**Remote-controlled tracked mower with snow broom**

**Who needs it and why**
- Councils, orchards and site-care contractors mow banks in summer and sweep paths in winter.
- One machine for both seasons keeps the operator off the slope and out of the cold.

**What it must do**
- Cut at least 450 mm wide, at heights from 30 to 100 mm, set by radio.
- Sweep light snow and leaves at least 700 mm wide.
- Let the broom follow the ground 50 mm up and down from the carrier's own level.
- Climb 20° continuously, at 2.5 km/h or more on the level.

**Limits**
- Pass a 1.0 m gate and fit a 1.9 m trailer bed.
- Weigh no more than 250 kg.
- Run its electrics at 24 V.
- Bear peaks of 75 N m at each track's drive axle, 13 N m at the cutter spindle and 120 N m at the broom's axis.

**Environment**
- Rain, wet grass, dust, stones and salted slush, from -15 to +35 °C.

**Safety**
- Blade-tip speed no more than 96 m/s.
- Guards over the drives to ISO 13857.
- Lost radio signal stops travel. A stop button on the machine stops travel and both working tools.

**Volume, cost and maker**
- 200 a year.
- Factory cost no more than EUR 3,800, bought parts included.
- The maker is a steel fabrication shop.
- Tooling for the whole product may cost EUR 8,000, which rules out press dies.
- Final assembly is by two people with hand tools and a hoist.

The designer's answer:

**What the slope asks**

I size the drive at the mass limit. 250 kg weighs 2,450 N. On 20°, with a rolling resistance of 0.1, the tracks must push 2,450 × (0.342 + 0.094) = 1,070 N. The cords run 95.6 mm from the sprocket's axis, so each side needs 51 N m for as long as the bank lasts.

A hydrostatic drive would do it, but two pumps and two wheel motors take too much of EUR 3,800. I choose two bought 24 V, 600 W brushless gearmotors, 35:1, rated 58 N m at 86 rpm. That gives 3.1 km/h. The controller limits them to 75 N m. Together they draw about 1,400 W, so the mower's engine also turns a 1,500 W generator, and two 12 Ah batteries buffer the peaks.

**Two tools, two engines**

The broom's engine gives 10.8 N m at 3,600 rpm, or 4.1 kW. At 24 V that would be 170 A, far beyond the generator. One large engine for both tools would need a driveline from a deck that rises to a broom that floats. A second 196 cc engine adds 16 kg and removes that problem. The broom's engine runs only for sweeping. The mower's must also run whenever the batteries need charging, and its blades then turn too.

**Carrier**

The frame is a ring of 80 x 40 x 2.5 tube in S235, 727 by 600 mm. Half the machine at 3 g in the middle of one rail gives 3,680 N × 0.727 m / 4 = 670 N m, or about 61 MPa on 11 cm³. A thicker wall would only spend mass.

Each gearbox stands in a 120 mm gap in its rail, on a 6 mm side plate whose tongue closes the gap. This keeps the motors inboard, so 148 mm tracks at 760 mm centres make the machine 908 mm wide. Idlers, rollers and sprockets are sand-cast iron with 2° of draft, turned where bearings or shafts fit; patterns are affordable where dies are not. Each idler's axle slides in slots, pushed outward by two M10 studs.

**A deck that stays level**

A deck hinged at one end would tilt as it rises. I hang it from four equal crank arms, a parallelogram. Two actuators push the front cranks, which a crossbar joins, and tie rods turn the rear ones. The 50 mm stroke turns the arms 35° and moves the blades from 21 to 118 mm above the ground. The load is worst at the top: about 40 kg on a 181 mm arm against an 86 mm lever takes 410 N from each actuator, which is rated 1,000 N.

A drawn deck needs a die, so this one is folded from 2.5 mm sheet, with a 4 mm engine plate and two ribs welded on top. Two blades swing on a bar and fold back when they hit a stone. They reach 274 mm from the spindle, and at 3,000 rpm their tips run at 86 m/s. The bar sits straight on the crankshaft through an adaptor; I left out a blade clutch to save money and height. A screwed pan keeps grass and blades away from the generator's belt.

**A broom that follows the ground**

The broom's axis lies 614 mm ahead of the front idlers. Fixed to the frame, it would dig in or lift by 32 mm or more for every 3° of pitch. So pedestal, engine and head float together on two 16 mm pins at the front tube, and four castors set the height. Heels on the pedestal stop the float at 6° up and 11° down, which moves the broom's axis 57 mm up and 102 mm down.

A centrifugal clutch lets the engine start unloaded. A V-belt, 80 to 118 mm, and a 7.5:1 worm gearbox bring the brush to 325 rpm with 10.8 × 1.475 × 7.5 × 0.85 = 102 N m. A chain case at one end would leave an unswept strip there and load the shaft from one side. I put the gearbox in the middle and let the inner bristles flare round it. Each half of the brush is driven through an M5 class 4.6 bolt in double shear: 2 × 3,400 N × 12.5 mm = 85 N m, below what the gearbox bears.

The head hangs on a folded channel and a bent S355 tube. Slots in the belt housing let the head slide down by up to 15 mm to tension the belt. That would open the slot under the guard from 8 to 23 mm, so the housing's top edge is bent up 30 mm behind the guard. The guard's right side is clear PET, so the belt can be inspected with the guard on. PET also withstands petrol.

**What the shop makes**

At 200 a year nearly everything is laser-cut, folded and welded in jigs, then powder coated. Pins, spacers, pulleys and posts are turned. Only the brush's end discs are spun, on a simple former, and the rubber skirts are cut with a steel-rule die. Motors, actuators, gearbox, tracks, belts, bearings and brush wafers are bought.

**Wiring**

The control box spans the rear, where its weight offsets a little of the hitch's load. Motor and deck cables leave through two glands, the thick ones in four conduits, with loops for the deck's travel. The broom engine's stop lead runs inside the left rail and front tube, past the track, with slack at the hitch. The stop button opens the main contactor: spring brakes hold the tracks, and relays earth both ignitions.

**Assembly and service**

The frame is welded and coated first. Wheels, motors and tracks follow, then the box, cranks, and pedestal with its engine. The deck is built up on a bench and pinned on from below. The broom head goes on last, then its belt and guards. Two people with hand tools and a hoist must still try this out. To change that belt, guard, shield and pulley cover come off and the housing's screws are slackened. Worn wafers slide off after one screw and a disc at each end.

**Check against the brief**

- Cutting width: met, 548 mm. Height: met with the adaptor, 21 to 118 mm. At the lowest cut the blade bolts' heads clear the ground by only 10 mm, which a taller clutch would use up.
- Sweeping width: 792 mm over the ends, but missed in the middle, where the flared tips leave a 72 mm gap. They lean 40 mm over 123 mm of bristle, so 45 mm of wear widens it to 72 + 2 × 45 × 40 / 123 = 101 mm. A rubber scraper under the gearbox, raised as the bristles wear, must push that strip into them, to be tested in snow with new and worn ones. The tracks also run 58 mm outside the brush on each side.
- Ground following: met on slopes, 57 mm up and 102 mm down, as long as the head is let down for the belt by no more than 7 mm, which leaves 57 - 7 = 50 mm upward. All 15 mm would leave only 42 mm, so a belt that needs more than 7 mm must be replaced. After 45 mm of wear the head starts that much lower and still has 102 - 45 = 57 mm left downward; a stop at 9° would leave only 39 mm. Missed on level ground past a 50 mm step: upward the stop lets the rear castors rise only 27 mm, downward the front ones hold the brush 13 mm off the ground. The castors must move beside the brush and still pass the gate.
- Slope: met on torque, 58 N m against 51. Grip on wet grass and engine lubrication at 20° are to be tested. With the generator at full output its belt works at its rating, and less power is left for the blades.
- Speed: met, 3.1 km/h.
- Gate: met, 908 mm. Trailer: met, 1,717 mm with the front castors swung forward.
- Mass: met so far. My budget was 195 kg; the pieces add up to about 225 kg. Fuel, oil and the changes below must fit into the other 25 kg, to be weighed.
- 24 V: met, two 12 V batteries in series feed 24 V units.
- Track peak, 75 N m: to be tested. The shaft sees a modest 48 MPa in torsion, but the key presses on the iron sprocket with about 136 MPa.
- Cutter peak, 13 N m: met with the adaptor, whose key sees about 8 MPa. The clutch that replaces it must bear that peak too.
- Broom peak, 120 N m: to be tested where both halves share it. Missed if it falls on one half alone: that half's bolt shears at 85 N m. A bolt for 120 N m wouldn't free a jam at the engine's 102 N m, so may this one stay? The supplier must confirm the gearbox's 160 N m, and the single belt must pull 12.8 N m / 0.040 m = 320 N on its 80 mm pulley without slipping. Its maker must confirm that it carries 4.1 kW.
- Tip speed: met at 3,000 rpm, 86 m/s. The governor must be sealed below 3,340 rpm, even unloaded, where 96 m/s is reached.
- ISO 13857: met over the belt housing, missed under it and at its corners. The 8 mm slot over it must lie 20 mm from the belt, and lies 22 mm away. With the head let down by all 15 mm, the housing's lip still laps the guard by 30 - 15 - 8 = 7 mm and leaves no more than 8 mm between them. Under the housing the same 15 mm open the slit to the pulley cover from 6 to 20 mm, about 25 mm from the belt, where 8 mm is the most allowed. The cover's front edge must be bent down 25 mm, as wide as the housing, which keeps the slit at 4 mm. The bend reliefs at the housing's corners leave gaps of 11 mm, at the top about 45 mm from the belt instead of 100 mm. Its side flanges must run on to the full height there, at the top only ahead of the guard, which leaves 8 mm.
- Stopping: the circuit provides it for travel and broom; to be tested. On a lost signal the controller itself must stop the tracks, which its supplier must confirm. Missed for the blades, which have no brake and coast down. A clutch with a brake must replace the adaptor, so that they stop with the button and stand still while the batteries charge; its height and price have to be worked out.
- Weather: to be tested. The wheel bearings are sealed and the broom's engine is a winter type. The mower's isn't, though it must charge in winter too: it must run at -15 °C or be replaced.
- Cost and tooling: not costed. Electric drive, folded plate and bought units serve it. Quotes and hours must be summed against EUR 3,800, and patterns, jigs and forming tools against EUR 8,000.

Three more weak spots are in the castors and what carries them. On rough ground one rear castor may briefly carry 92 kg, by estimate, so the bought castor must be rated for that. A kerb struck square by one front castor takes the 1,250 N the tracks can grip on grass. On dry paving the controller's limit allows 2 × 75 N m / 0.0956 m = 1,570 N. That would put about 375 MPa into a 12 mm S355 arm and bend it, so the arm is 15 mm thick and sees 375 × (12 / 15)² = 240 MPa. The 25 x 4 tube behind is still too weak: if hood and opposite leg gave no help, it would see 400 MPa on grass and 500 MPa on paving. It must be sized for that push, with the holes drilled in it, and tested together with the arm; a warning to the driver isn't enough. The castor's M12 stem must be thicker too: 1,570 N × 62.5 mm = 98 N m puts about 1,000 MPa into its thread if the shoulder gives no help.

The model that follows doesn't have the scraper, the blades' clutch with its brake, the stronger tube, the stronger castors beside the brush, the pulley cover's bent edge or the housing's longer side flanges yet. It mustn't be released before all six are made, the costs are summed, the tests are passed and the question of the shear bolt is answered.

design.py (build123d, millimetres) builds the pieces and their assembly, and ends with product, the parts list, where each made piece names the folder of its shop programs. Its other words: bodies: what moves as one, the first standing still; joins: how the copies of a body hold; joints: a tree, each at 0 in the pose drawn; stops: copies that meet at the end of a range; loops: pins that close a linkage; couples: gears, screws, belts and cables; rolls: how it runs on the floor; cables: drawn only; order: each copy with the way it comes from, and how far; show: about six seconds of the product at work; along: threaded on before the wire is fixed; yearly: how many are made in a year; spec: the ratings, loads, sizes and flows of such a product; drives: what moves each axis; tools: tool points with their payload. Part 1 of 5:

FILE: design.py
"""Remote-controlled tracked mower with a snow broom. x points to the broom, y to the left, z up."""

from functools import cache
from math import acos, atan2, cos, degrees, hypot, pi, radians, sin, sqrt, tan

from build123d import *


RIGHT, LEFT = SIDES = (-1, 1)
FORE, AFT, UP, DOWN = (1, 0, 0), (-1, 0, 0), (0, 0, 1), (0, 0, -1)
PLATE_T, LUG_T, HEAVY_T, SHEET_T, THIN_T = 4, 6, 8, 2, 1.5

# Standard parts: pitch, across flats, head, nut, lock nut, washer bore, outside, thickness
METRIC = {3: (0.5, 5.5, 2, 2.4, 4, 3.2, 7, 0.5), 4: (0.7, 7, 2.8, 3.2, 5, 4.3, 9, 0.8), 5: (0.8, 8, 3.5, 4.7, 6.2, 5.3, 10, 1),
          6: (1, 10, 4, 5.2, 7, 6.4, 12, 1.6), 8: (1.25, 13, 5.3, 6.8, 9.2, 8.4, 16, 1.6), 10: (1.5, 16, 6.4, 8.4, 11.4, 10.5, 20, 2),
          12: (1.75, 18, 7.5, 10.8, 14.4, 13, 24, 2.5), 16: (2, 24, 10, 14.8, 19, 17, 30, 3)}
PITCH = {d: row[0] for d, row in METRIC.items()}
WASHER_T = {d: row[7] for d, row in METRIC.items()}
CLEAR = {3: 3.4, 4: 4.5, 5: 5.5, 6: 6.6, 8: 9, 10: 11, 12: 13}
CLIPS = {10: (8, 16, 1), 12: (9, 18.5, 1.1), 16: (12, 23, 1.3)}  # pin: DIN 6799 groove, outside, thickness
KEYS = {17: (5, 5, 3), 20: (6, 6, 3.5), 25: (8, 7, 4)}  # shaft: DIN 6885 width, height, depth in the shaft
CLINCH = {5: (6.4, 8.7, 2), 6: (8.7, 11, 4)}  # self-clinching nut: hole, outside, height
BELT_W, BELT_H, GROOVE_DEPTH, GROOVE_HALF = 13, 8, 12, 17  # ISO 4183 section A, for datum diameters up to 118
PULLEY_W, END_WASHER_T, LOCK_WASHER_T, END_PLAY = 20, 4, 2, 0.3

# Frame
TUBE_W, TUBE_H, TUBE_WALL, TUBE_R = 40, 80, 2.5, 4
FRAME_REAR, FRAME_FRONT, FRAME_Y, FRAME_Z = -357, 370, 300, 290
FRAME_TOP, FRAME_BOTTOM, RAIL_Y = FRAME_Z + TUBE_H / 2, FRAME_Z - TUBE_H / 2, FRAME_Y - TUBE_W / 2
FRAME_BOLT_ROWS, CRUSH_D, CRUSH_WALL = (-20, 20), 16, 2.5
SIDE_T = 6
SIDE_Y = FRAME_Y - SIDE_T
SIDE_REAR, SIDE_FRONT = -285, 203
GEAR_GAP = 60  # half the gap in the rail in which the gearbox stands
GUSSET_X, GUSSET_W, GUSSET_H, GUSSET_TOP = (-95, 194), 48, 72, 14
GROMMET_HOLE, LEAD_IN_X, LEAD_OUT_Y = 14, -110, 160  # the broom engine's stop lead runs inside the left rail and the front tube

# Running gear
TRACK_Y, TRACK_W, TRACK_LINKS = 380, 148, 33
BAND_T, TREAD_H, CORD_DEPTH, HORN_H = 19, 11, 7.6, 27
BEAM_X, BEAM_TOP, BEAM_BOTTOM, BEAM_HALF, BEAM_TOP_HALF, BEAM_NOSE = 6, 150, 66, 373, 323, 38
BEAM_GAP = 32  # from the middle of the track to each flange
BEAM_FACE = BEAM_GAP + PLATE_T
WINDOW_W, WINDOW_HALF, WINDOW_START = 36, 74, 212
FLANGE_WINDOW_X, FLANGE_WINDOW = 105, (156, 42)  # they lighten the inner flange between roller and tensioners
HORN_WINDOW_W = 50  # at the idlers, where the track's guide horns pass
IDLER_D, ROLLER_D, WHEEL_W, IDLER_X = 150, 125, 26, 330
IDLER_Z, ROLLER_Z = TREAD_H + BAND_T + IDLER_D / 2, TREAD_H + BAND_T + ROLLER_D / 2
HUB_D, HUB_W, HUB_BORE, RIM_T, WEB_T, CAST_DRAFT = 60, 44, 41, 6.5, 9, 2
BEARING_ID, BEARING_OD, BEARING_W = 20, 47, 14  # 6204
BEARING_SEAT = BEARING_OD - 0.02  # N7
AXLE_D, AXLE_L, AXLE_THREAD = 19.98, 2 * BEAM_FACE - 1, 26
SPACER_OD, SPACER_ID = 28, 20.2
SLOT_FROM, SLOT_TO, SLOT_W = 266, 345, 20.4
TENSION_LUG_X, STUD_OUT, STUD_L = 205, 15, 125
YOKE_T, YOKE_H, YOKE_REACH, STUD_HOLE = 4, 28, 33, 10.2
SPROCKET_X, SPROCKET_Z, SPROCKET_R, SPROCKET_TEETH, TOOTH_H = -204, 283, 88, 10, 13
SPOKES, SPOKE_W, SPOKE_T, SPOKE_ANGLE, FLUTE_W, FLUTE_DEPTH = 4, 26, 12, -11, 14, 2.5
SPROCKET_HUB_D, SPROCKET_HUB_IN, SPROCKET_HUB_OUT, RECESS_D, RECESS_DEPTH, SPROCKET_BORE = 56, 26, 14, 38, 8, 20
MOTOR_RISE, MOTOR_D, MOTOR_L, GEARCASE_T, NOSE_D = 67, 108, 88, 32, 44
MOTOR_WATTS, MOTOR_RPM, GEARCASE_RATIO = 600, 3000, 35
SPROCKET_RPM = round(MOTOR_RPM / GEARCASE_RATIO)
GEARCASE_BOLTS = [(-27, -17), (27, -17), (-36, 24), (36, 24)]

# Deck lift
PIVOT_X, PIVOT_Z, PIVOT_D = (287, -33), 305, 16
CROSSBAR_AT, ROD_PIN_AT = (-21, 124), (-25, 83)  # from the pivot
DECK_PIN_AT = (-165, -83)
CRANK_Y, CHEEK_Y, CROSSBAR_D, CROSSBAR_HALF = 248, 299, 22, 311
CRANK_FACE = CRANK_Y + HEAVY_T / 2
CRANK_HUB_D, CRANK_HUB_L, BUSH_OD = 32, 25, 18
SHIM = (22, 16.1, 1.2)  # outside, bore, thickness; DIN 988 rings are picked at assembly to take up what two weldments leave between them
WELD_PLAY = SHIM[2] + END_PLAY
HUB_END = FRAME_Y - TUBE_W - WASHER_T[16] - WELD_PLAY
ROD_PIN_D, DECK_PIN_D, PIN_PLAY, PIN_HEAD_T = 10, 12, 0.1, 2.5
ACTUATOR_AT, ACTUATOR_EYE_W, ACTUATOR_LUG_GAP = (56, 370), 15, 16
ACTUATOR_RUN = (PIVOT_X[0] + ROD_PIN_AT[0] - ACTUATOR_AT[0], PIVOT_Z + ROD_PIN_AT[1] - ACTUATOR_AT[1])
ACTUATOR_L, ACTUATOR_TILT = hypot(*ACTUATOR_RUN), atan2(ACTUATOR_RUN[1], ACTUATOR_RUN[0])
STROKE_IN, STROKE_OUT = 26, 24  # the whole 50 mm between the limit switches
ROD_D, ROD_SPACER = 20, (16, 10.3, 5.7)  # outside, bore, length of the spacers beside the rod
ROD_SPACER_Y = [RAIL_Y + ROD_D / 2 + 0.15] + [RAIL_Y - ROD_D / 2 - k * (ROD_SPACER[2] + 0.15) for k in (1, 2)]
CLEVIS_W, CLEVIS_FORK, CLEVIS_REACH, TIE_THREAD = 20, 40, 60, 30  # DIN 71752 G10x40
TIE_L = PIVOT_X[0] - PIVOT_X[1] - 2 * (CLEVIS_REACH - 15)
DECK_LUG_Y = CRANK_Y - HEAVY_T / 2 - 1 - LUG_T / 2

# Deck, from the blade spindle on its top face
DECK_Z, DECK_REAR, DECK_HALF, DECK_T, LIP_H = 190, -335, 288, 2.5, 58
DECK_FRONT, DECK_DEPTH = 350, 125  # the front skirt hangs further from the blades than its flaps are long
SKIRT_T, SKIRT_H, SKIRT_HALF, SKIRT_DROP, SKIRT_BOLT_PITCH, SKIRT_BOLTS, FLAPS = 3, 93, 278, 46, 57, 10, 6
SKIRT_TOP, SLIT_W, SLIT_TOP = 14, 4, -18  # from the row of screws
STRIP_T = 6
SKIRT_BOLT_Y = [(k - (SKIRT_BOLTS - 1) / 2) * SKIRT_BOLT_PITCH for k in range(SKIRT_BOLTS)]
ENGINE_PCD, CRANKSHAFT_D = 203, 25
ENGINE_BOLTS = [(ENGINE_PCD / 2 * cos(radians(a)), ENGINE_PCD / 2 * sin(radians(a))) for a in (0, 120, 240)]
PILOT_HOLE = 52  # round the engine's 50 mm pilot
RIB_X, RIB_HALF, RIB_H, RIB_END_H = (-112, 165), 280, 36, 6
DECK_BELT_Z, ENGINE_PULLEY_D, GENERATOR_PULLEY_D = -32, 100, 65
GENERATOR_X, GENERATOR_D, GENERATOR_H, GENERATOR_SHAFT_D = -226, 118, 130, 17
GENERATOR_BOLTS = [(x, y) for x in (-35, 35) for y in (-62, 62)]
COVER_REAR, COVER_FRONT, COVER_HALF, COVER_H, COVER_FOOT = -296, -150, 110, 160, 24
COVER_BOLTS = [(x, s * (COVER_HALF + 14)) for x in (COVER_REAR + 25, COVER_FRONT - 25) for s in SIDES]
PAN_REAR, PAN_FRONT, PAN_HALF, PAN_DEPTH, PAN_FOOT = -284, 62, 76, 58, 24  # the cover of the generator's belt
PAN_SCREWS = [(x, s * (PAN_HALF + 15)) for x in (PAN_REAR + 44, PAN_FRONT - 18) for s in SIDES]
ADAPTOR_D, ADAPTOR_L, ADAPTOR_FLANGE_D, ADAPTOR_FLANGE_T, ADAPTOR_BOLT_R = 42, 68, 80, 12, 30
DOWEL_D, DOWEL_L, DOWEL_R, DOWEL_SEAT, DOWEL_HOLE = 8, 16, 28, 7.98, 8.1  # they centre the bar on its adaptor
BAR_Z = DECK_BELT_Z - PULLEY_W / 2 - ADAPTOR_L
BAR_REACH, CUT_R, BLADE_W, BLADE_BEVEL, WING_ANGLE, EDGE_FROM = 150, 275, 50, 30, 25, 35
BLADE_TIP, BLADE_EDGE = CUT_R - BAR_REACH - 3, -BLADE_W / 2 - 8
BLADE_WASHER = (35, 13, 5)  # outside, bore, thickness; it bridges the spigot's hole
BLADE_SWING = (-160, 124)  # degrees, from where its tip meets a screw of the bar to where its wing meets the bar
JOURNAL_D, JOURNAL_L, COLLAR_D, COLLAR_T, SPIGOT_D, SPIGOT_L, BLADE_BUSH_BORE = 22, PLATE_T + 0.5, 32, 3, 17, LUG_T - 0.5, 12.2  # the blade's bush

# Control box, from the foot of its front wall
BOX_Z, BOX_H, BOX_DEPTH, BOX_LEAN, BOX_RIM, RECESS = 245, 225, 129, 3, 17, 9
BOX_BOLT_Y, GLAND_Y, GLAND_Z, GLAND_D = 190, 248, 185, 50
CONDUIT_D, CONDUIT_BORE, CONDUIT_PITCH, CONDUIT_RIB = 18, 13, 4, 1.5
CONDUIT_R, CONDUIT_RISE, CONDUIT_RUNS = 54, 40, (26, 10, 3)  # its two bends, degrees of its slope, and its straights
CONDUIT_SPLAY = {RIGHT: (5, 25), LEFT: (-110, -70)}  # degrees by which the inner and the outer one lean outward
GLAND_L, GLAND_THREAD, GLAND_HOLES = 22, 9, [(s * u, v, d) for u, v, d in ((10.5, -5, CONDUIT_D), (6, 12, 6)) for s in SIDES]
AERIAL_AT, AERIAL_THREAD, AERIAL_L = (-72, 140), 6.35, 10  # y, z on the front wall; SMA bulkhead, 1/4-36
OPENING_U, OPENING_V = FRAME_Y - BOX_RIM, BOX_H / 2 - BOX_RIM
PANEL_T, PANEL_GAP, PANEL_SCREW_U = 1.5, 0.5, (-238, 0, 238)
TAB_T, TAB_W, TAB_L, TAB_HOLE = 5, 30, 38, 28
METER_AT, ROCKER_AT, BUTTON_AT, STOP_AT = (193, 39), (78, -40), (193, -40), (72, 39)
METER_CUT, ROCKER_CUT, BUTTON_D, STOP_D = (56, 28), (22, 30), 19, 22
LOUVRE_AT, LOUVRE_L, LOUVRE_W, LOUVRE_H, LOUVRES, LOUVRE_PITCH = (-128, -6), 100, 8, 4, 8, 14
FAN_AT, FAN_SIZE, FAN_T, FAN_HOLES, GRILLE_SLOTS = (-51, 116), 80, 25, 71.5, 16
BATTERY_L, BATTERY_W, BATTERY_H, BATTERY_X, BATTERY_Y = 151, 98, 95, -56, 104
STRAP_W, STRAP_FOOT, STRAP_EAR = 30, 22, 18
STRAP_BOLT_Y = [BATTERY_Y + s * (BATTERY_L + 16) for s in SIDES]
CONTROLLER_AT, CONTROLLER_SCREWS = (-56, -178), [(x, y) for x in (-30, 30) for y in (-58, 58)]
BREAKER_AT, CONTACTOR_AT, BLOCK_AT, FUSES_AT, BOARD_AT = (160, 162), (80, 162), (-15, 152), (-15, 194), (-150, 160)  # y, z on the front wall
BREAKER_SCREWS, CONTACTOR_SCREWS, BLOCK_SCREWS, FUSE_SCREWS = [(-32, 0), (32, 0)], [(-17, -17), (17, 17)], [(-38, 0), (38, 0)], [(-28, 0), (28, 0)]
BOARD_L, BOARD_W, BOARD_T, BOARD_RISE = 120, 84, 1.6, 8
BOARD_EDGE_Y = 35  # the two rows of terminals
BOARD_TERMINALS = {"supply": (-42, 1), "broom engine": (-18, 1), "left lift": (6, 1), "right lift": (24, 1), "mower engine": (42, 1), "controller": (-18, -1), "start": (26, -1), "fan": (44, -1)}
BOARD_SCREWS = [(x * (BOARD_L / 2 - 5), y * (BOARD_W / 2 - 5)) for x in SIDES for y in SIDES]

# Pedestal and broom engine
TRAY_REAR, TRAY_FRONT, TRAY_HALF, TRAY_Z, TRAY_DROP = 210, 462, 166, 520, 34
PEDESTAL_Y, PEDESTAL_BOLT_Y, PEDESTAL_NOSE, PEDESTAL_FOOT = 79, 120, 545, 165
# Pedestal, engine and head float as one on a hitch at the front tube, and the castors carry the head over the ground
HITCH_REACH, HITCH_Z, HITCH_GAP, BACK_H = 30, 285, CRANK_HUB_L + 2, 100
HITCH_X = FRAME_FRONT + HEAVY_T + HITCH_REACH
FLOAT_UP, FLOAT_DOWN = -6, 11  # degrees, to where the pedestal's heels meet its back plate
BELT_TRAVEL = 15  # each way in the housing's slots: with its screws slack, the castors let the head down into the belt
BRIDGE_X, BRIDGE_Z, BRIDGE_H, BRIDGE_T = 453, 348, 322, 5
ENGINE_X, CRANK_RISE, PTO_D = 324, 106, 20
ENGINE_FEET = [(x, y) for x in (-39, 39) for y in (-100, 62)]
FOOT_T = 16
BROOM_BELT_X, CLUTCH_D, BROOM_PULLEY_D = 495, 80, 118
JOCKEY_AT, JOCKEY_D, JOCKEY_W = (-32, 400), 70, 18  # it steadies the belt's slack run
GUARD_REAR, GUARD_FRONT, GUARD_EDGE, GUARD_H, GUARD_FOOT = 412, 524, -14, 160, 37
GUARD_INSIDE = PEDESTAL_Y + LUG_T / 2 + 1  # guard and shield lap over the pedestal's sides
GUARD_Y = GUARD_INSIDE + SHEET_T
GUARD_BROW, GUARD_DROP = (481, -46), 115  # the roof's corner over the clutch's drum, and the sides' reach under the tray
GUARD_THROAT = 32  # half the gap between the rear flanges, for the engine's bearing boss
SHIELD_T, SHIELD_LAP, SHIELD_HOLE = 3, 28, 7  # its holes leave it room to shrink in the cold
SHIELD_Y = GUARD_INSIDE + SHIELD_T
SHIELD_SCREWS = [((GUARD_FRONT, 0, -25), FORE), ((GUARD_FRONT, 0, 135), FORE), ((456, -28, GUARD_H), UP)]  # on the guard's outside
TRAY_LEAD_AT = (395, 135)
GUARD_BOLTS = [(GUARD_REAR + run, GUARD_Y + GUARD_FOOT - 12) for run in (12, 36)]
SHIELD_BOLT = (GUARD_REAR + 28, -GUARD_BOLTS[0][1])
HOUSING_REAR, HOUSING_FRONT, HOUSING_BOTTOM, HOUSING_TOP = 510, 575, 150, 455
GUARD_GAP = 8  # over the housing; ISO 13857 allows such a slot 20 from the belt
GUARD_APRON = TRAY_Z - HOUSING_TOP - GUARD_GAP
HOUSING_LIP_X, HOUSING_LIP_H = GUARD_FRONT - GUARD_GAP, GUARD_GAP + BELT_TRAVEL + 7  # it stands behind the guard, and keeps that slot shut as the head is let down
HOUSING_PLAY = 0.5  # on each side of the pedestal; the screws spring the flanges in
HOUSING_HALF = PEDESTAL_Y + LUG_T / 2 + HOUSING_PLAY + PLATE_T
HOUSING_BOLT_X, HOUSING_BOLT_Z = 528, (210, 310, 410)
PULLEY_COVER_SCREWS = [(s * 45, 200) for s in SIDES]  # y, z on the bridge
PULLEY_COVER_Z = PEDESTAL_FOOT - 3 * SHEET_T
WELD_NUT_HOLE = 12.5  # for DIN 929 M10

# Broom head
BRUSH_X, BRUSH_Z, BRUSH_D, BRUSH_SHAFT_D = 950, 185, 370, 25
WORM_RISE, WORM_RATIO, WORM_FACE, WORM_HALF = 75, 7.5, 112, 50
WORM_PILOT_D, WORM_PILOT_L, FACED_T = 50, 2, HEAVY_T - 1  # the gearbox's pilot, and its flange as faced after welding
SHAFT_Z = BRUSH_Z + WORM_RISE
WORM_BOLTS = [(u, v) for u in (-28, 28) for v in (-28, 28)]
SHAFT_FROM, SHAFT_TO = BROOM_BELT_X - PULLEY_W / 2, BRUSH_X - WORM_FACE + 40
PULLEY_BOSS_D, PULLEY_BOSS_L = 42, 18
SHAFT_KEYS = [(SHAFT_FROM + 19, 28), (SHAFT_TO - 19, 28)]  # middle, length
BRUSH_KEY_L = 70
HEAD_BOLTS, UNIT_BOLTS = [(u, v) for u in (-58, 58) for v in (-67, 33)], [(-45, 0), (45, 0)]
SADDLE_HALF, SADDLE_TOP, TORQUE_TUBE_D, TORQUE_TUBE_WALL = 130, 322, 40, 3
CHANNEL_REAR, CHANNEL_BOTTOM, CHANNEL_TOP, CHANNEL_HALF = 662, 182, 278, 228
TONGUE_L, TONGUE_PLAY, TONGUE_NOTCH_R = 32, 0.5, 28  # the saddle's legs reach into the channel
HOOD_HALF, HOOD_FOOT, HOOD_KNEE, HOOD_BROW, HOOD_FRONT, HOOD_LIP = 405, (710, 176), (724, 318), (870, 405), 1150, 44
HOOD_TOP, HOOD_LEAN = HOOD_BROW[1], atan2(HOOD_KNEE[0] - HOOD_FOOT[0], HOOD_KNEE[1] - HOOD_FOOT[1])
HOOD_BOLTS = [(s * y, z) for s in SIDES for y, z in ((100, 230), (190, 255))]
HOOP_D, HOOP_WALL, HOOP_R, HOOP_Y, HOOP_LEG_X, HOOP_FRONT, HOOP_BOLT_X, HOOP_GAP = 25, 4, 50, 160, 686, 1075, 1010, 8
BOSS_HOLE, BOSS_D, BOSS_L = 14, 13.8, 14
HOOP_Z = HOOD_TOP + HOOP_GAP + HOOP_D / 2
HOOP_PATH = [(HOOP_LEG_X, CHANNEL_BOTTOM + PLATE_T), (HOOP_LEG_X, 328), (858, HOOP_Z), (HOOP_FRONT, HOOP_Z)]
STAY_X = (940, 980)
STAY_T, STAY_W, WORM_TOP = 3, 40, SHAFT_Z + 44
STAY_LAND = 15  # from a screw to the stay's edge
CORE_W, CORE_WALL, CORE_FROM, SHEAR_BOLT_Y, SHEAR_D = 30, 2, 53, 62, 5
WAFERS, WAFER_T, WAFER_FROM, WAFER_HUB_D = 16, 20, 76, 120
WAFER_FLARE = 40  # the inner wafers fan out round the gearbox
WAFER_TO = WAFER_FROM + WAFERS * WAFER_T
DISC_D, DISC_RISE, DISC_R = 126, 6, 4
BRUSH_SHAFT_HALF = WAFER_TO + DISC_RISE
CASTOR_H, CASTOR_D, CASTOR_TRAIL, STEM_D = 100, 75, 25, 12
REAR_POST_AT, REAR_POST_D, REAR_POST_L, SLEEVE_D, SLEEVE_CAP, LOCK_KNOB_Z = (682, 203), 20, 140, 30, 12, 203
SLEEVE_Z = CHANNEL_BOTTOM + PLATE_T + 0.6
SLEEVE_L = CHANNEL_TOP - PLATE_T - SLEEVE_Z
FRONT_POST_Y, POST_TOP_D, FRONT_POST_L, GUIDE_D, GUIDE_BORE, GUIDE_TOP, LOCK_PIN_Z = 185, 16, 385, 22, 17, 484, 456
FRONT_POST_X, FRONT_POST_D, POST_SHOULDER = HOOD_FRONT + 18, 25, 228
SOCKET_D, SOCKET_WALL, SOCKET_Z, SOCKET_TOP, GUIDE_PLUG = 32, 3, 205, 399, 10
GUIDE_Z, GUIDE_PLUG_D = SOCKET_TOP - GUIDE_PLUG, SOCKET_D - 2 * SOCKET_WALL - 0.2
ARM_T, ARM_SCREW_X, ARM_SPACER = 15, 900, (18, 8.5, 10)  # outside, bore, length
ARM_TOP = HOOD_TOP - THIN_T - ARM_SPACER[2]
# The holes of post and guide set a front castor in steps of 5, or 10 near both ends, from 45 down to 60 up. A step of 5 moves the brush 4, so the first gives it a strip 75 wide;
# the last takes up 45 of bristle wear, and the other end carries it 33 clear of the ground
HEIGHT_STEPS, GUIDE_HOLES = range(-60, 21, 10), (LOCK_PIN_Z, LOCK_PIN_Z - 25)


# Sketches and features that many pieces share

def wrap(circles):
    """The taut outline round circles (x, y, r) that are listed counter-clockwise; r = 0 is a corner."""
    pairs = list(zip(circles, circles[1:] + circles[:1]))
    normals = [atan2(b[1] - a[1], b[0] - a[0]) - acos((a[2] - b[2]) / hypot(b[0] - a[0], b[1] - a[1])) for a, b in pairs]
    on = lambda c, angle: (c[0] + c[2] * cos(angle), c[1] + c[2] * sin(angle))
    with BuildSketch() as sketch:
        with BuildLine():
            for k, (a, b) in enumerate(pairs):
                if a[2]:
                    turn = (normals[k] - normals[k - 1]) % (2 * pi)
                    ThreePointArc(on(a, normals[k - 1]), on(a, normals[k - 1] + turn / 2), on(a, normals[k]))
                Line(on(a, normals[k]), on(b, normals[k]))
        make_face()
    return sketch.sketch


def outline(points, radius=0):
    """A polygon with one radius at all corners, or with a radius as the third number of a corner."""
    with BuildSketch() as sketch:
        Polygon(*[p[:2] for p in points], align=None)
        for p in points:
            if r := (p[2] if len(p) > 2 else radius):
                fillet(sketch.vertices().sort_by_distance((p[0], p[1], 0))[0], r)
    return sketch.sketch


def folded(points, t, r=None):
    """The section of a bent sheet: one face runs through the points, the metal lies to their left, r is the inside radius."""
    r = r or t
    ways = [(Vector(b) - Vector(a)).normalized() for a, b in zip(points, points[1:])]
    near, far = [], []
    for k, p in enumerate(points):
        a, b = ways[max(k - 1, 0)], ways[min(k, len(ways) - 1)]
        q = Vector(p) + Vector(-a.Y - b.Y, a.X + b.X) * (t / (1 + a.dot(b)))
        radii = (0, 0) if k in (0, len(ways)) else (r + t, r) if a.cross(b).Z > 0 else (r, r + t)
        near.append((*p, radii[0]))
        far.append((q.X, q.Y, radii[1]))
    return outline(near + far[::-1])


def facing(point, way):
    """A place whose z axis points that way."""
    return Plane(point, x_dir=(0, 1, 0) if abs(way[0]) > 0.7 else FORE, z_dir=way).location


def block(xs, ys, zs, r=0, mode=Mode.ADD):
    box = Solid.make_box(xs[1] - xs[0], ys[1] - ys[0], zs[1] - zs[0], Plane((xs[0], ys[0], zs[0])))
    add(box.fillet(r, box.edges()) if r else box, mode=mode)


def rod(a, b, d, r=0, mode=Mode.ADD):
    """A cylinder from a to b; r rounds its rim at b."""
    run = Vector(b) - Vector(a)
    solid = Solid.make_cylinder(d / 2, run.length, Plane(a, z_dir=run))
    add(solid.fillet(r, [solid.edges().filter_by(GeomType.CIRCLE).sort_by(Axis(a, run))[-1]]) if r else solid, mode=mode)


def drill(points, way, d, depth):
    for p in points:
        rod(p, Vector(p) + Vector(way) * depth, d, mode=Mode.SUBTRACT)


def turned(profile, mode=Mode.ADD):
    """Revolves corners (r, z) about z."""
    revolve(Plane.XZ * outline(profile), Axis.Z, mode=mode)


def tap_end(z, way, d, depth):
    """A blind tapped hole on the z axis, with its pilot three pitches deeper."""
    r, end = (d - PITCH[d]) / 2, depth + 3 * PITCH[d]
    turned([(0, z), (d / 2, z), (d / 2, z + way * depth), (r, z + way * depth), (r, z + way * end), (0, z + way * (end + r / tan(radians(59))))], Mode.SUBTRACT)


def keyway_top(d):
    return d / 2 + KEYS[d][1] - KEYS[d][2] + 0.3


def keyway(d, zs):
    block((0, keyway_top(d)), (-KEYS[d][0] / 2, KEYS[d][0] / 2), zs, mode=Mode.SUBTRACT)


def key(d, z, length, mode=Mode.ADD):
    """A round-ended key in the +x side of a shaft on the z axis, or its seat."""
    w, h, depth = KEYS[d]
    extrude(Plane((d / 2 - depth, 0, z), x_dir=UP, z_dir=FORE) * wrap([((w - length) / 2, 0, w / 2), ((length - w) / 2, 0, w / 2)]), h, mode=mode)


def sheave_rim(d, width=PULLEY_W):
    """The corners of a V-grooved rim, from -z to +z."""
    floor = BELT_W / 2 - GROOVE_DEPTH * tan(radians(GROOVE_HALF))
    half = [(d / 2 - 0.5, width / 2), (d / 2, width / 2 - 0.5), (d / 2, BELT_W / 2), (d / 2 - GROOVE_DEPTH, floor)]
    return [(r, -z) for r, z in half] + half[::-1]


def plate(shape, t, holes=()):
    """A flat piece about its middle plane, with holes (x, y, d)."""
    with BuildPart() as part:
        with BuildSketch():
            add(shape)
            for x, y, d in holes:
                with Locations((x, y)):
                    Circle(d / 2, mode=Mode.SUBTRACT)
        extrude(amount=t / 2, both=True)
    return part.part


def rectangle(xs, ys, radius=0):
    return outline([(xs[0], ys[0]), (xs[1], ys[0]), (xs[1], ys[1]), (xs[0], ys[1])], radius)


def bush(outside, bore, length, edge=0.5):
    with BuildPart() as part:
        Cylinder(outside / 2, length, align=(Align.CENTER, Align.CENTER, Align.MIN))
        Hole(bore / 2)
        if edge:
            chamfer(part.edges().filter_by(GeomType.CIRCLE), edge)
    return part.part


def stepped(levels, shape, mode=Mode.ADD):
    """Lofts shape(*sizes) through levels (z, *sizes)."""
    loft([Plane.XY.offset(z) * shape(*sizes) for z, *sizes in levels], ruled=True, mode=mode)


# Frame

def frame_tube(start, end, mitres, holes=()):
    """A frame tube along x with its outer face toward -y; start and end lie on that face, holes are (x, z, d)."""
    with BuildPart() as part:
        with BuildSketch(Plane.YZ.offset(start)):
            RectangleRounded(TUBE_W, TUBE_H, TUBE_R)
            RectangleRounded(TUBE_W - 2 * TUBE_WALL, TUBE_H - 2 * TUBE_WALL, TUBE_R - TUBE_WALL, mode=Mode.SUBTRACT)
        extrude(amount=end - start)
        if mitres[0]:
            split(bisect_by=Plane((start + TUBE_W / 2, 0, 0), z_dir=(1, -1, 0)))
        if mitres[1]:
            split(bisect_by=Plane((end - TUBE_W / 2, 0, 0), z_dir=(-1, -1, 0)))
        for x, z, d in holes:
            drill([(x, -TUBE_W, z)], (0, 1, 0), d, 2 * TUBE_W)
    return part.part


def make_right_rail():
    return frame_tube(SPROCKET_X + GEAR_GAP, FRAME_FRONT, (False, True), [(x, PIVOT_Z - FRAME_Z, PIVOT_D) for x in PIVOT_X])


def make_left_rail():
    with BuildPart() as part:
        add(make_right_rail())
        mirror(about=Plane.XZ, mode=Mode.REPLACE)
        drill([(LEAD_IN_X, 0, TUBE_H / 2)], DOWN, GROMMET_HOLE, TUBE_WALL)
    return part.part


def make_rail_stub():
    return frame_tube(FRAME_REAR, SPROCKET_X - GEAR_GAP, (True, False))


def make_front_tube():
    with BuildPart() as part:
        add(frame_tube(-FRAME_Y, FRAME_Y, (True, True), [(s * PEDESTAL_BOLT_Y, z, CRUSH_D) for s in SIDES for z in FRAME_BOLT_ROWS]))
        drill([(LEAD_OUT_Y, 0, TUBE_H / 2)], DOWN, GROMMET_HOLE, TUBE_WALL)
    return part.part


def make_rear_tube():
    return frame_tube(-FRAME_Y, FRAME_Y, (True, True), [(s * BOX_BOLT_Y, z, CRUSH_D) for s in SIDES for z in FRAME_BOLT_ROWS])


def make_crush_sleeve():
    """Keeps a bolt from squeezing the frame tube; its welds are dressed flush."""
    return bush(CRUSH_D, CRUSH_D - 2 * CRUSH_WALL, TUBE_W, 0)


def make_side_plate():
    """About the sprocket's axis; its tongue fills the gap in the rail."""
    rear, front = SIDE_REAR - SPROCKET_X, SIDE_FRONT - SPROCKET_X
    foot, shoulder, top = BEAM_TOP - SPROCKET_Z, FRAME_BOTTOM - SPROCKET_Z, FRAME_TOP - TUBE_R - SPROCKET_Z
    shape = outline([(rear, foot), (front, foot), (front, shoulder), (GEAR_GAP, shoulder), (GEAR_GAP, top), (-GEAR_GAP, top), (-GEAR_GAP, shoulder), (rear, shoulder)])
    return plate(shape, SIDE_T, [(0, 0, NOSE_D + 0.4)] + [(x, y, CLEAR[8]) for x, y in GEARCASE_BOLTS])


def make_gusset():
    return plate(outline([(0, 0), (GUSSET_W, 0), (GUSSET_TOP, GUSSET_H, 4), (0, GUSSET_H)]), PLATE_T)


def flange_shape(top):
    """A beam flange with its round ends, axle slots and roller hole; y is the height above the floor."""
    with BuildSketch() as sketch:
        with Locations((0, BEAM_BOTTOM + BEAM_NOSE)):
            SlotOverall(2 * BEAM_HALF, 2 * BEAM_NOSE)
        add(rectangle((-BEAM_TOP_HALF, BEAM_TOP_HALF), (IDLER_Z, top)))
        with Locations([(s * (SLOT_FROM + SLOT_TO) / 2, IDLER_Z) for s in SIDES]):
            SlotCenterToCenter(SLOT_TO - SLOT_FROM, SLOT_W, mode=Mode.SUBTRACT)
        with Locations((0, ROLLER_Z)):
            Circle(SLOT_W / 2, mode=Mode.SUBTRACT)
    return sketch.sketch


def make_track_beam():
    """About the middle of the track on the floor, with its flange toward -y."""
    with BuildPart() as part:
        extrude(Plane.YZ * folded([(TRACK_Y - SIDE_Y, BEAM_TOP), (-BEAM_FACE, BEAM_TOP), (-BEAM_FACE, BEAM_TOP - 3 * PLATE_T)], PLATE_T), BEAM_TOP_HALF, both=True)
        extrude(Plane.XZ.offset(BEAM_GAP) * flange_shape(BEAM_TOP - 2 * PLATE_T), PLATE_T)
        with BuildSketch(Plane.XY.offset(BEAM_TOP)):
            SlotOverall(2 * WINDOW_HALF, WINDOW_W)
            with Locations([(s * BEAM_HALF, 0) for s in SIDES]):
                SlotOverall(2 * (BEAM_HALF - WINDOW_START), HORN_WINDOW_W)
        extrude(amount=-PLATE_T, mode=Mode.SUBTRACT)
    return part.part


def make_inner_flange():
    top = BEAM_TOP - PLATE_T
    with BuildSketch() as shape:
        add(flange_shape(top))
        with Locations([(s * FLANGE_WINDOW_X, (BEAM_BOTTOM + top) / 2) for s in SIDES]):
            SlotOverall(*FLANGE_WINDOW, mode=Mode.SUBTRACT)
    return plate(shape.sketch, PLATE_T)


def make_tension_lug():
    return plate(outline([(0, -21), (STUD_OUT + 13, -14, 3), (STUD_OUT + 13, 14, 3), (0, 21)]), LUG_T, [(STUD_OUT, 0, CLEAR[10])])


def make_actuator_lug():
    foot = FRAME_TOP - ACTUATOR_AT[1]
    return plate(wrap([(-72, foot, 0), (2, foot, 0), (0, 0, 13), (-28, 0, 10)]), LUG_T, [(0, 0, ROD_PIN_D + 0.2)])


# Running gear

def wheel(d):
    with BuildPart() as part:
        lean = tan(radians(CAST_DRAFT))
        seat = HUB_W / 2 - BEARING_W
        half = [(HUB_BORE / 2, seat), (BEARING_SEAT / 2, seat), (BEARING_SEAT / 2, HUB_W / 2 - 0.5), (BEARING_SEAT / 2 + 0.5, HUB_W / 2),
                (HUB_D / 2 - (HUB_W - WEB_T) / 2 * lean, HUB_W / 2), (HUB_D / 2, WEB_T / 2, 3), (d / 2 - RIM_T, WEB_T / 2, 3),
                (d / 2 - RIM_T + (WHEEL_W - WEB_T) / 2 * lean, WHEEL_W / 2), (d / 2 - WHEEL_W / 2 * lean, WHEEL_W / 2, 2)]
        turned(half + [(d / 2, 0)] + [(r, -z, *rest) for r, z, *rest in half[::-1]])
    return part.part


def make_idler():
    return wheel(IDLER_D)


def make_roller():
    return wheel(ROLLER_D)


def make_wheel_axle():
    with BuildPart() as part:
        Cylinder(AXLE_D / 2, AXLE_L)
        chamfer(part.edges().filter_by(GeomType.CIRCLE), 1)
        for s in SIDES:
            tap_end(s * AXLE_L / 2, -s, 10, AXLE_THREAD)
    return part.part


def make_inner_spacer():
    return bush(SPACER_OD, SPACER_ID, HUB_W - 2 * BEARING_W)


def make_outer_spacer():
    return bush(SPACER_OD, SPACER_ID, BEAM_GAP - HUB_W / 2)


def make_tension_yoke():
    """About the axle screw, on the flange's face; its leg stands up at +x."""
    with BuildPart() as part:
        extrude(Plane.XZ * folded([(0, 0), (YOKE_REACH, 0), (YOKE_REACH, STUD_OUT + 12)], YOKE_T), YOKE_H / 2, both=True)
        Cylinder(YOKE_H / 2, YOKE_T, align=(Align.CENTER, Align.CENTER, Align.MIN))
        drill([(0, 0, 0)], UP, CLEAR[10], YOKE_T)
        drill([(YOKE_REACH, 0, STUD_OUT)], AFT, STUD_HOLE, YOKE_T)
    return part.part


def make_sprocket():
    """z points outward; the keyway lies under the first spoke."""
    with BuildPart() as part:
        lean, hub, rim = tan(radians(CAST_DRAFT)), SPROCKET_HUB_D / 2, SPROCKET_R - 15
        half = lambda end: [(hub - (end - SPOKE_T / 2) * lean, end), (hub, SPOKE_T / 2, 3), (rim, SPOKE_T / 2, 3),
                            (rim + 1, WHEEL_W / 2, 2), (SPROCKET_R - WHEEL_W / 2 * lean, WHEEL_W / 2, 2)]
        turned([(0, SPROCKET_HUB_OUT), *half(SPROCKET_HUB_OUT), (SPROCKET_R, 0), *[(r, -z, *rest) for r, z, *rest in half(SPROCKET_HUB_IN)[::-1]], (0, -SPROCKET_HUB_IN)])
        for z in (-SPOKE_T / 2, SPOKE_T / 2):
            for k in range(SPOKES):
                loft([Plane.XY.offset(h) * Rot(0, 0, 360 / SPOKES * k) * spoke_window(hub + 4.5 - e, rim - 4.5 + e, SPOKE_W / 2 - e) for h, e in ((0, 0), (z, 0.6))], mode=Mode.SUBTRACT)
        for k in range(SPOKES):
            flute = lambda half: Rot(0, 0, 360 / SPOKES * k) * wrap([(hub + 13, 0, half), (rim - 12, 0, half)])
            stepped([(SPOKE_T / 2 - FLUTE_DEPTH, FLUTE_W / 2 - 1), (SPOKE_T / 2, FLUTE_W / 2)], flute, Mode.SUBTRACT)
        tooth = lambda less: outline([(SPROCKET_R - 6, less - 14), (SPROCKET_R + TOOTH_H - less, less - 6, 3), (SPROCKET_R + TOOTH_H - less, 6 - less, 3), (SPROCKET_R - 6, 14 - less)])
        for k in range(SPROCKET_TEETH):
            turn = Rot(0, 0, 360 / SPROCKET_TEETH * k - SPOKE_ANGLE)
            loft([Plane.XY.offset(z) * turn * tooth(less) for z, less in ((-9, 0.5), (0, 0), (9, 0.5))], ruled=True)
        floor, bore = SPROCKET_HUB_OUT - RECESS_DEPTH, SPROCKET_BORE / 2
        turned([(0, SPROCKET_HUB_OUT), (RECESS_D / 2, SPROCKET_HUB_OUT), (RECESS_D / 2, floor), (bore, floor), (bore, 0.5 - SPROCKET_HUB_IN),
                (bore + 0.5, -SPROCKET_HUB_IN), (0, -SPROCKET_HUB_IN)], Mode.SUBTRACT)
        keyway(SPROCKET_BORE, (-SPROCKET_HUB_IN, floor))
    return part.part


def spoke_window(inside, outside, half_spoke):
    with BuildSketch() as sketch:
        Circle(outside)
        Circle(inside, mode=Mode.SUBTRACT)
        add(rectangle((half_spoke, outside), (half_spoke, outside)), mode=Mode.INTERSECT)
        fillet(sketch.vertices(), 6)
    return sketch.sketch


# Deck lift

def crank(upper, holes):
    """A bell crank about its pivot: the upper arm's circles, and the arm that carries the deck."""
    boss = (0, 0, CRANK_HUB_D / 2 + 7)
    with BuildSketch() as shape:
        add(wrap([boss, *upper]))
        add(wrap([boss, (*DECK_PIN_AT, 15)]))
    return plate(shape.sketch, HEAVY_T, [(0, 0, CRANK_HUB_D + 0.3), (*ROD_PIN_AT, ROD_PIN_D + 0.2), (*DECK_PIN_AT, DECK_PIN_D + 0.2), *holes])


def make_front_crank():
    return crank([(*CROSSBAR_AT, 19), (*ROD_PIN_AT, 17)], [(*CROSSBAR_AT, CROSSBAR_D + 0.3)])


def make_rear_crank():
    return crank([(*ROD_PIN_AT, 15)], [])


def make_crank_cheek():
    shape = wrap([(ROD_PIN_AT[0] - 4, ROD_PIN_AT[1] - 20, 4), (ROD_PIN_AT[0] + 34, ROD_PIN_AT[1] - 16, 4), (CROSSBAR_AT[0] + 24, CROSSBAR_AT[1] - 4, 8), (*CROSSBAR_AT, 19), (*ROD_PIN_AT, 15)])
    return plate(shape, LUG_T, [(*CROSSBAR_AT, CROSSBAR_D + 0.3), (*ROD_PIN_AT, ROD_PIN_D + 0.2)])


def make_crossbar():
    with BuildPart() as part:
        Cylinder(CROSSBAR_D / 2, 2 * CROSSBAR_HALF, align=(Align.CENTER, Align.CENTER, Align.MIN))
        chamfer(part.edges().filter_by(GeomType.CIRCLE), 1)
    return part.part


def make_crank_hub():
    """Welded into a crank or a side of the pedestal, and reamed for its bush afterwards."""
    return bush(CRANK_HUB_D, BUSH_OD, CRANK_HUB_L)


def pin(d, grip, head_d):
    """A headed pin along -z with a groove for its clip."""
    groove, _, clip = CLIPS[d]
    r, end = (d - PIN_PLAY) / 2, -grip - clip - 3
    with BuildPart() as part:
        turned([(0, PIN_HEAD_T), (head_d / 2 - 0.5, PIN_HEAD_T), (head_d / 2, PIN_HEAD_T - 0.5), (head_d / 2, 0), (r, 0), (r, -grip), (groove / 2, -grip),
                (groove / 2, -grip - clip - 0.1), (r, -grip - clip - 0.1), (r, end + 1), (r - 1, end), (0, end)])
    return part.part


PIVOT_GRIP = FRAME_Y - HUB_END + CRANK_HUB_L + WASHER_T[16] + WELD_PLAY
HITCH_GRIP = HITCH_GAP + 2 * LUG_T + WELD_PLAY
DECK_GRIP = HEAVY_T + 1 + LUG_T + 2 * END_PLAY
CLEVIS_GRIP, ACTUATOR_GRIP = CLEVIS_W + END_PLAY, ACTUATOR_LUG_GAP + 2 * LUG_T + 0.5


def make_pivot_pin():
    return pin(PIVOT_D, PIVOT_GRIP, 27)


def make_hitch_pin():
    return pin(PIVOT_D, HITCH_GRIP, 27)


def make_deck_pin():
    return pin(DECK_PIN_D, DECK_GRIP, 19)


def make_clevis_pin():
    return pin(ROD_PIN_D, CLEVIS_GRIP, 15)


def make_actuator_pin():
    return pin(ROD_PIN_D, ACTUATOR_GRIP, 15)


def make_rod_spacer():
    return bush(*ROD_SPACER)


def make_tie_rod():
    with BuildPart() as part:
        Cylinder(ROD_PIN_D / 2, TIE_L)
        chamfer(part.edges().filter_by(GeomType.CIRCLE), 1)
    return part.part


# Deck

def make_deck():
    with BuildPart() as part:
        relief = 3 * DECK_T
        sides = folded([(DECK_HALF, -DECK_DEPTH), (DECK_HALF, 0), (-DECK_HALF, 0), (-DECK_HALF, -DECK_DEPTH)], DECK_T)
        extrude(Plane.YZ.offset(DECK_REAR + relief) * sides, DECK_FRONT - DECK_REAR - 2 * relief)
        extrude(Plane.XZ * folded([(DECK_FRONT, -LIP_H), (DECK_FRONT, 0), (DECK_REAR, 0), (DECK_REAR, -LIP_H)], DECK_T), DECK_HALF - relief, both=True)
        with BuildSketch():
            Circle(PILOT_HOLE / 2)
            with Locations(PAN_SCREWS):
                Circle(CLINCH[6][0] / 2)
            with Locations(ENGINE_BOLTS):
                Circle(CLEAR[8] / 2)
            with Locations(COVER_BOLTS):
                Circle(CLEAR[6] / 2)
            with Locations((GENERATOR_X, 0)):
                SlotCenterToCenter(16, 42)
                with Locations(GENERATOR_BOLTS):
                    SlotCenterToCenter(16, CLEAR[8])
        extrude(amount=-DECK_T, mode=Mode.SUBTRACT)
        drill([(DECK_REAR, y, -SKIRT_DROP) for y in SKIRT_BOLT_Y], FORE, CLEAR[6], DECK_FRONT - DECK_REAR)
    return part.part


def make_engine_plate():
    """Doubles the deck under the engine's feet, from rib to rib."""
    rear, front = RIB_X[0] + PLATE_T / 2, RIB_X[1] - PLATE_T / 2
    half = [(rear, 110, 0), (-40, 110, 20), (40, 64, 40), (front, 44, 0)]
    shape = outline([(x, -y, r) for x, y, r in half] + half[::-1])
    return plate(shape, PLATE_T, [(0, 0, PILOT_HOLE)] + [(x, y, CLEAR[8]) for x, y in ENGINE_BOLTS])


def make_deck_rib():
    """Carries the engine plate to the deck's side walls; its low ends pass under the cranks and the rails."""
    half = [(RIB_HALF, 0), (RIB_HALF, RIB_END_H), (RIB_HALF - 20, RIB_END_H + 2), (120, RIB_H, 40)]
    return plate(outline(half + [(-y, *rest) for y, *rest in half[::-1]]), PLATE_T)

def make_belt_cover():
    """A pan under the deck that shuts the generator's belt and pulleys off from the blades; it drains at its corners."""
    with BuildPart() as part:
        relief, flange, top = 3 * THIN_T, -DECK_T - THIN_T, -DECK_T - 1
        half = [(-PAN_HALF - PAN_FOOT, flange), (-PAN_HALF, flange), (-PAN_HALF, -PAN_DEPTH)]
        extrude(Plane.YZ.offset(PAN_REAR + relief) * folded(half + [(-y, z) for y, z in half[::-1]], THIN_T), PAN_FRONT - PAN_REAR - 2 * relief)
        ends = folded([(PAN_REAR, top), (PAN_REAR, -PAN_DEPTH), (PAN_FRONT, -PAN_DEPTH), (PAN_FRONT, top)], THIN_T)
        extrude(Plane.XZ * ends, PAN_HALF - relief, both=True)
        screw_x = ENGINE_BOLTS[1][0]
        block((screw_x - 14, screw_x + 14), (-PAN_HALF - PAN_FOOT, PAN_HALF + PAN_FOOT), (flange - 5, 0), mode=Mode.SUBTRACT)
        drill([(0, 0, -PAN_DEPTH)], UP, ADAPTOR_D + 6, THIN_T)
        drill([(x, y, flange) for x, y in PAN_SCREWS], UP, CLEAR[6], THIN_T)
    return part.part


def make_deck_lug():
    foot = DECK_Z - PIVOT_Z - DECK_PIN_AT[1]
    return plate(wrap([(-28, foot, 0), (28, foot, 0), (0, 0, 15)]), LUG_T, [(0, 0, DECK_PIN_D + 0.2)])


SKIRT_HEM = SKIRT_TOP - SKIRT_H
SLITS = [(2 * k / FLAPS - 1) * SKIRT_HALF for k in range(1, FLAPS)]
SKIRT_OUTLINE = [(-SKIRT_HALF, SKIRT_HEM, 5),
                 *[(y + s * SLIT_W / 2, z, r) for y in SLITS for s, z, r in ((-1, SKIRT_HEM, 0), (-1, SLIT_TOP, 1.5), (1, SLIT_TOP, 1.5), (1, SKIRT_HEM, 0))],
                 (SKIRT_HALF, SKIRT_HEM, 5), (SKIRT_HALF, SKIRT_TOP, 5), (-SKIRT_HALF, SKIRT_TOP, 5)]


def make_skirt():
    return plate(outline(SKIRT_OUTLINE), SKIRT_T, [(y, 0, CLEAR[6]) for y in SKIRT_BOLT_Y])


def make_skirt_strip():
    return plate(rectangle((-SKIRT_HALF, SKIRT_HALF), (-11, 11), 2), STRIP_T, [(y, 0, 6) for y in SKIRT_BOLT_Y])


def make_generator_cover():
    with BuildPart() as part:
        half = [(COVER_HALF + COVER_FOOT, THIN_T), (COVER_HALF, THIN_T), (COVER_HALF, COVER_H)]
        extrude(Plane.YZ.offset(COVER_REAR) * folded(half + [(-y, z) for y, z in half[::-1]], THIN_T), COVER_FRONT - COVER_REAR)
        with BuildSketch(Plane.XZ):
            with Locations(((COVER_REAR + COVER_FRONT) / 2, COVER_H - 60)):
                with GridLocations(18, 0, 6, 1):
                    SlotOverall(50, 7, rotation=90)
        extrude(amount=COVER_HALF, both=True, mode=Mode.SUBTRACT)
        drill([(x, y, 0) for x, y in COVER_BOLTS], UP, CLEAR[6], THIN_T)
    return part.part


def pulley(d, bore, boss=0):
    """About the belt's plane, with the boss toward +z."""
    with BuildPart() as part:
        low, high = -PULLEY_W / 2, PULLEY_W / 2 + boss
        hub = [(PULLEY_BOSS_D / 2, PULLEY_W / 2), (PULLEY_BOSS_D / 2, high - 0.5), (PULLEY_BOSS_D / 2 - 0.5, high)] if boss else []
        turned([(bore / 2, low + 0.5), (bore / 2 + 0.5, low), *sheave_rim(d), *hub, (bore / 2 + 0.5, high), (bore / 2, high - 0.5)])
        keyway(bore, (low, high))
        if boss:
            drill([(0, 0, high - boss / 2)], (0, 1, 0), 8, PULLEY_BOSS_D)
    return part.part


def make_engine_pulley():
    return pulley(ENGINE_PULLEY_D, CRANKSHAFT_D)


def make_generator_pulley():
    return pulley(GENERATOR_PULLEY_D, GENERATOR_SHAFT_D)


def make_blade_adaptor():
    with BuildPart() as part:
        bore, hub, flange = CRANKSHAFT_D / 2, ADAPTOR_D / 2, ADAPTOR_FLANGE_D / 2
        turned([(bore, 0.5), (bore + 0.5, 0), (flange - 0.5, 0), (flange, 0.5), (flange, ADAPTOR_FLANGE_T - 0.5), (flange - 0.5, ADAPTOR_FLANGE_T),
                (hub, ADAPTOR_FLANGE_T), (hub, ADAPTOR_L - 0.5), (hub - 0.5, ADAPTOR_L), (bore + 0.5, ADAPTOR_L), (bore, ADAPTOR_L - 0.5)])
        keyway(CRANKSHAFT_D, (0, ADAPTOR_L))
        drill([(0, s * ADAPTOR_BOLT_R, 0) for s in SIDES], UP, 8, ADAPTOR_FLANGE_T)
        drill([(s * DOWEL_R, 0, 0) for s in SIDES], UP, DOWEL_SEAT, ADAPTOR_FLANGE_T)
    return part.part


def make_blade_bar():
    shape = wrap([(0, -BAR_REACH, 24), (4, 0, 36), (0, BAR_REACH, 24), (-4, 0, 36)])
    holes = [(s * x, s * y, d) for s in SIDES for x, y, d in ((DOWEL_R, 0, DOWEL_HOLE), (0, ADAPTOR_BOLT_R, CLEAR[8]), (0, BAR_REACH, SPIGOT_D + 0.3))]
    return plate(shape, LUG_T, [(0, 0, CLEAR[10]), *holes])


def make_blade_bush():
    """Case hardened, about its collar's upper face. The bolt clamps it to the bar, its spigot takes the blade's pull, and the blade swings on its journal."""
    with BuildPart() as part:
        bore, collar, journal, spigot, top = BLADE_BUSH_BORE / 2, COLLAR_D / 2, JOURNAL_D / 2, SPIGOT_D / 2, JOURNAL_L + SPIGOT_L
        turned([(bore, -COLLAR_T), (collar - 0.5, -COLLAR_T), (collar, 0.5 - COLLAR_T), (collar, 0), (journal, 0), (journal, JOURNAL_L), (spigot, JOURNAL_L),
                (spigot, top - 0.5), (spigot - 0.5, top), (bore, top)])
    return part.part


def make_blade():
    """About its bush, pointing along x: the ground edge leads at -y, the wing trails."""
    with BuildPart() as part:
        half, edge, wing = BLADE_W / 2, BLADE_EDGE, radians(WING_ANGLE)
        with BuildSketch():
            Circle(half)
            Polygon((0, -half), (EDGE_FROM, -half), (EDGE_FROM, edge), (BLADE_TIP, edge), (BLADE_TIP, 4), (EDGE_FROM + 15, 4), (EDGE_FROM - 10, half), (0, half), align=None)
            Circle(JOURNAL_D / 2 + 0.2, mode=Mode.SUBTRACT)
        extrude(amount=PLATE_T)
        section = folded([(0, 0), (13, 0), (13 + 26 * cos(wing), 26 * sin(wing))], PLATE_T, 10)
        extrude(Plane.YZ.offset(BLADE_TIP) * section, EDGE_FROM + 27 - BLADE_TIP)
        bevel = outline([(edge, 0), (edge + PLATE_T / tan(radians(BLADE_BEVEL)), PLATE_T), (edge, PLATE_T)])
        extrude(Plane.YZ.offset(EDGE_FROM) * bevel, BLADE_TIP - EDGE_FROM, mode=Mode.SUBTRACT)
    return part.part


# Control box

LEAN = radians(BOX_LEAN)
REAR_FACE = Plane((BOX_H / 2 * tan(LEAN) - BOX_DEPTH, 0, BOX_H / 2), x_dir=(0, -1, 0), z_dir=(-cos(LEAN), 0, sin(LEAN)))
INSIDE_H = BOX_H / 2 - SHEET_T
TAB_FOOT_V = (((RECESS + PANEL_T + TAB_T) * sin(LEAN) - INSIDE_H) / cos(LEAN), ((RECESS + PANEL_T) * sin(LEAN) + INSIDE_H) / cos(LEAN))
PANEL_SCREW_V = (TAB_FOOT_V[0] + TAB_HOLE, TAB_FOOT_V[1] - TAB_HOLE)
MITRE, SEAM = 12.5, 0.3
WALL_SCREWS = [(y - u, z + v) for (y, z), holes in ((BREAKER_AT, BREAKER_SCREWS), (CONTACTOR_AT, CONTACTOR_SCREWS), (BLOCK_AT, BLOCK_SCREWS), (FUSES_AT, FUSE_SCREWS)) for u, v in holes]
STANDOFFS = [(BOARD_AT[0] - u, BOARD_AT[1] + v) for u, v in BOARD_SCREWS]


def on_rear(v, w=0):
    p = REAR_FACE.from_local_coords((0, v, w))
    return p.X, p.Z


def make_box_body():
    with BuildPart() as part:
        half = FRAME_Y - SHEET_T
        section = folded([on_rear(-OPENING_V), (-BOX_DEPTH, 0), (0, 0), (0, BOX_H), (BOX_H * tan(LEAN) - BOX_DEPTH, BOX_H), on_rear(OPENING_V)], SHEET_T)
        extrude(Plane.XZ * section, half, both=True)
        mitre = [(OPENING_U - SEAM - 1, OPENING_V - 1), (FRAME_Y, OPENING_V - 1), (FRAME_Y, OPENING_V + MITRE), (OPENING_U - SEAM + MITRE, OPENING_V + MITRE)]
        for a in SIDES:
            for b in SIDES:
                extrude(REAR_FACE * outline([(a * u, b * v) for u, v in mitre]), 2 * SHEET_T, both=True, mode=Mode.SUBTRACT)
        drill([(0, s * BOX_BOLT_Y, FRAME_Z - BOX_Z + z) for s in SIDES for z in FRAME_BOLT_ROWS], AFT, CLEAR[8], SHEET_T)
        drill([(0, s * GLAND_Y, GLAND_Z) for s in SIDES], AFT, GLAND_D + 0.4, SHEET_T)
        drill([(0, y, z) for y, z in WALL_SCREWS], AFT, CLEAR[4], SHEET_T)
        drill([(0, y, z) for y, z in STANDOFFS], AFT, 4.2, SHEET_T)
        drill([(0, *AERIAL_AT)], AFT, CLEAR[6], SHEET_T)
        drill([(CONTROLLER_AT[0] + x, CONTROLLER_AT[1] + y, 0) for x, y in CONTROLLER_SCREWS], UP, CLEAR[4], SHEET_T)
        drill([(BATTERY_X, y, 0) for y in STRAP_BOLT_Y], UP, CLEAR[5], SHEET_T)
    return part.part


def box_end():
    """The right end wall, with its share of the rim."""
    with BuildPart() as part:
        across = Plane(REAR_FACE.origin, x_dir=REAR_FACE.x_dir, z_dir=REAR_FACE.y_dir)
        reach = OPENING_V + MITRE - SEAM
        extrude(across * folded([(OPENING_U, 0), (FRAME_Y, 0), (FRAME_Y, 12)], SHEET_T), reach, both=True)
        rear = 2 * SHEET_T / cos(LEAN) - BOX_DEPTH
        wall = outline([(rear, 0), (0, 0, 2 * SHEET_T), (0, BOX_H, 2 * SHEET_T), (rear + BOX_H * tan(LEAN), BOX_H)])
        extrude(Plane.XZ.offset(FRAME_Y - SHEET_T) * wall, SHEET_T)
        for b in SIDES:
            mitre = outline([(OPENING_U, b * (reach - MITRE)), (OPENING_U + MITRE, b * reach), (OPENING_U, b * reach)])
            extrude(REAR_FACE * mitre, 2 * SHEET_T, both=True, mode=Mode.SUBTRACT)
    return part.part


def make_fan_end():
    with BuildPart() as part:
        add(box_end())
        with BuildSketch(Plane.XZ.offset(FRAME_Y)):
            with Locations(FAN_AT):
                Circle(2)
                with GridLocations(FAN_HOLES, FAN_HOLES, 2, 2):
                    Circle(CLEAR[4] / 2)
                with PolarLocations(0, GRILLE_SLOTS):
                    add(wrap([(17, 0, 1.6), (36, 0, 4.4)]))
        extrude(amount=-SHEET_T, mode=Mode.SUBTRACT)
    return part.part


def make_plain_end():
    with BuildPart() as part:
        add(box_end())
        mirror(about=Plane.XZ, mode=Mode.REPLACE)
    return part.part


def make_panel_tab():
    return plate(outline([(-TAB_W / 2, 0), (TAB_W / 2, 0), (TAB_W / 2, TAB_L, 5), (-TAB_W / 2, TAB_L, 5)]), TAB_T, [(0, TAB_HOLE, 5)])


PANEL_U, PANEL_V = OPENING_U - PANEL_GAP, OPENING_V - PANEL_GAP
LOUVRE_V = [LOUVRE_AT[1] + (k - (LOUVRES - 1) / 2) * LOUVRE_PITCH for k in range(LOUVRES)]
PANEL_HOLES = [(*BUTTON_AT, BUTTON_D + 0.3), (*STOP_AT, STOP_D + 0.3)] + [(u, v, CLEAR[5]) for u in PANEL_SCREW_U for v in PANEL_SCREW_V]
PANEL_WINDOWS = [(METER_AT, METER_CUT), (ROCKER_AT, ROCKER_CUT)]


def louvre_hood():
    """The room under a louvre that is open toward -y."""
    l, w, h = LOUVRE_L / 2, LOUVRE_W / 2, LOUVRE_H
    with BuildPart() as part:
        extrude(Plane.YZ * outline([(-w, 0), (w, 0), (-w, h)]), l, both=True)
        extrude(Plane.XZ * outline([(-l, 0), (l, 0), (l - h, h), (h - l, h)]), w, both=True, mode=Mode.INTERSECT)
    return part.part
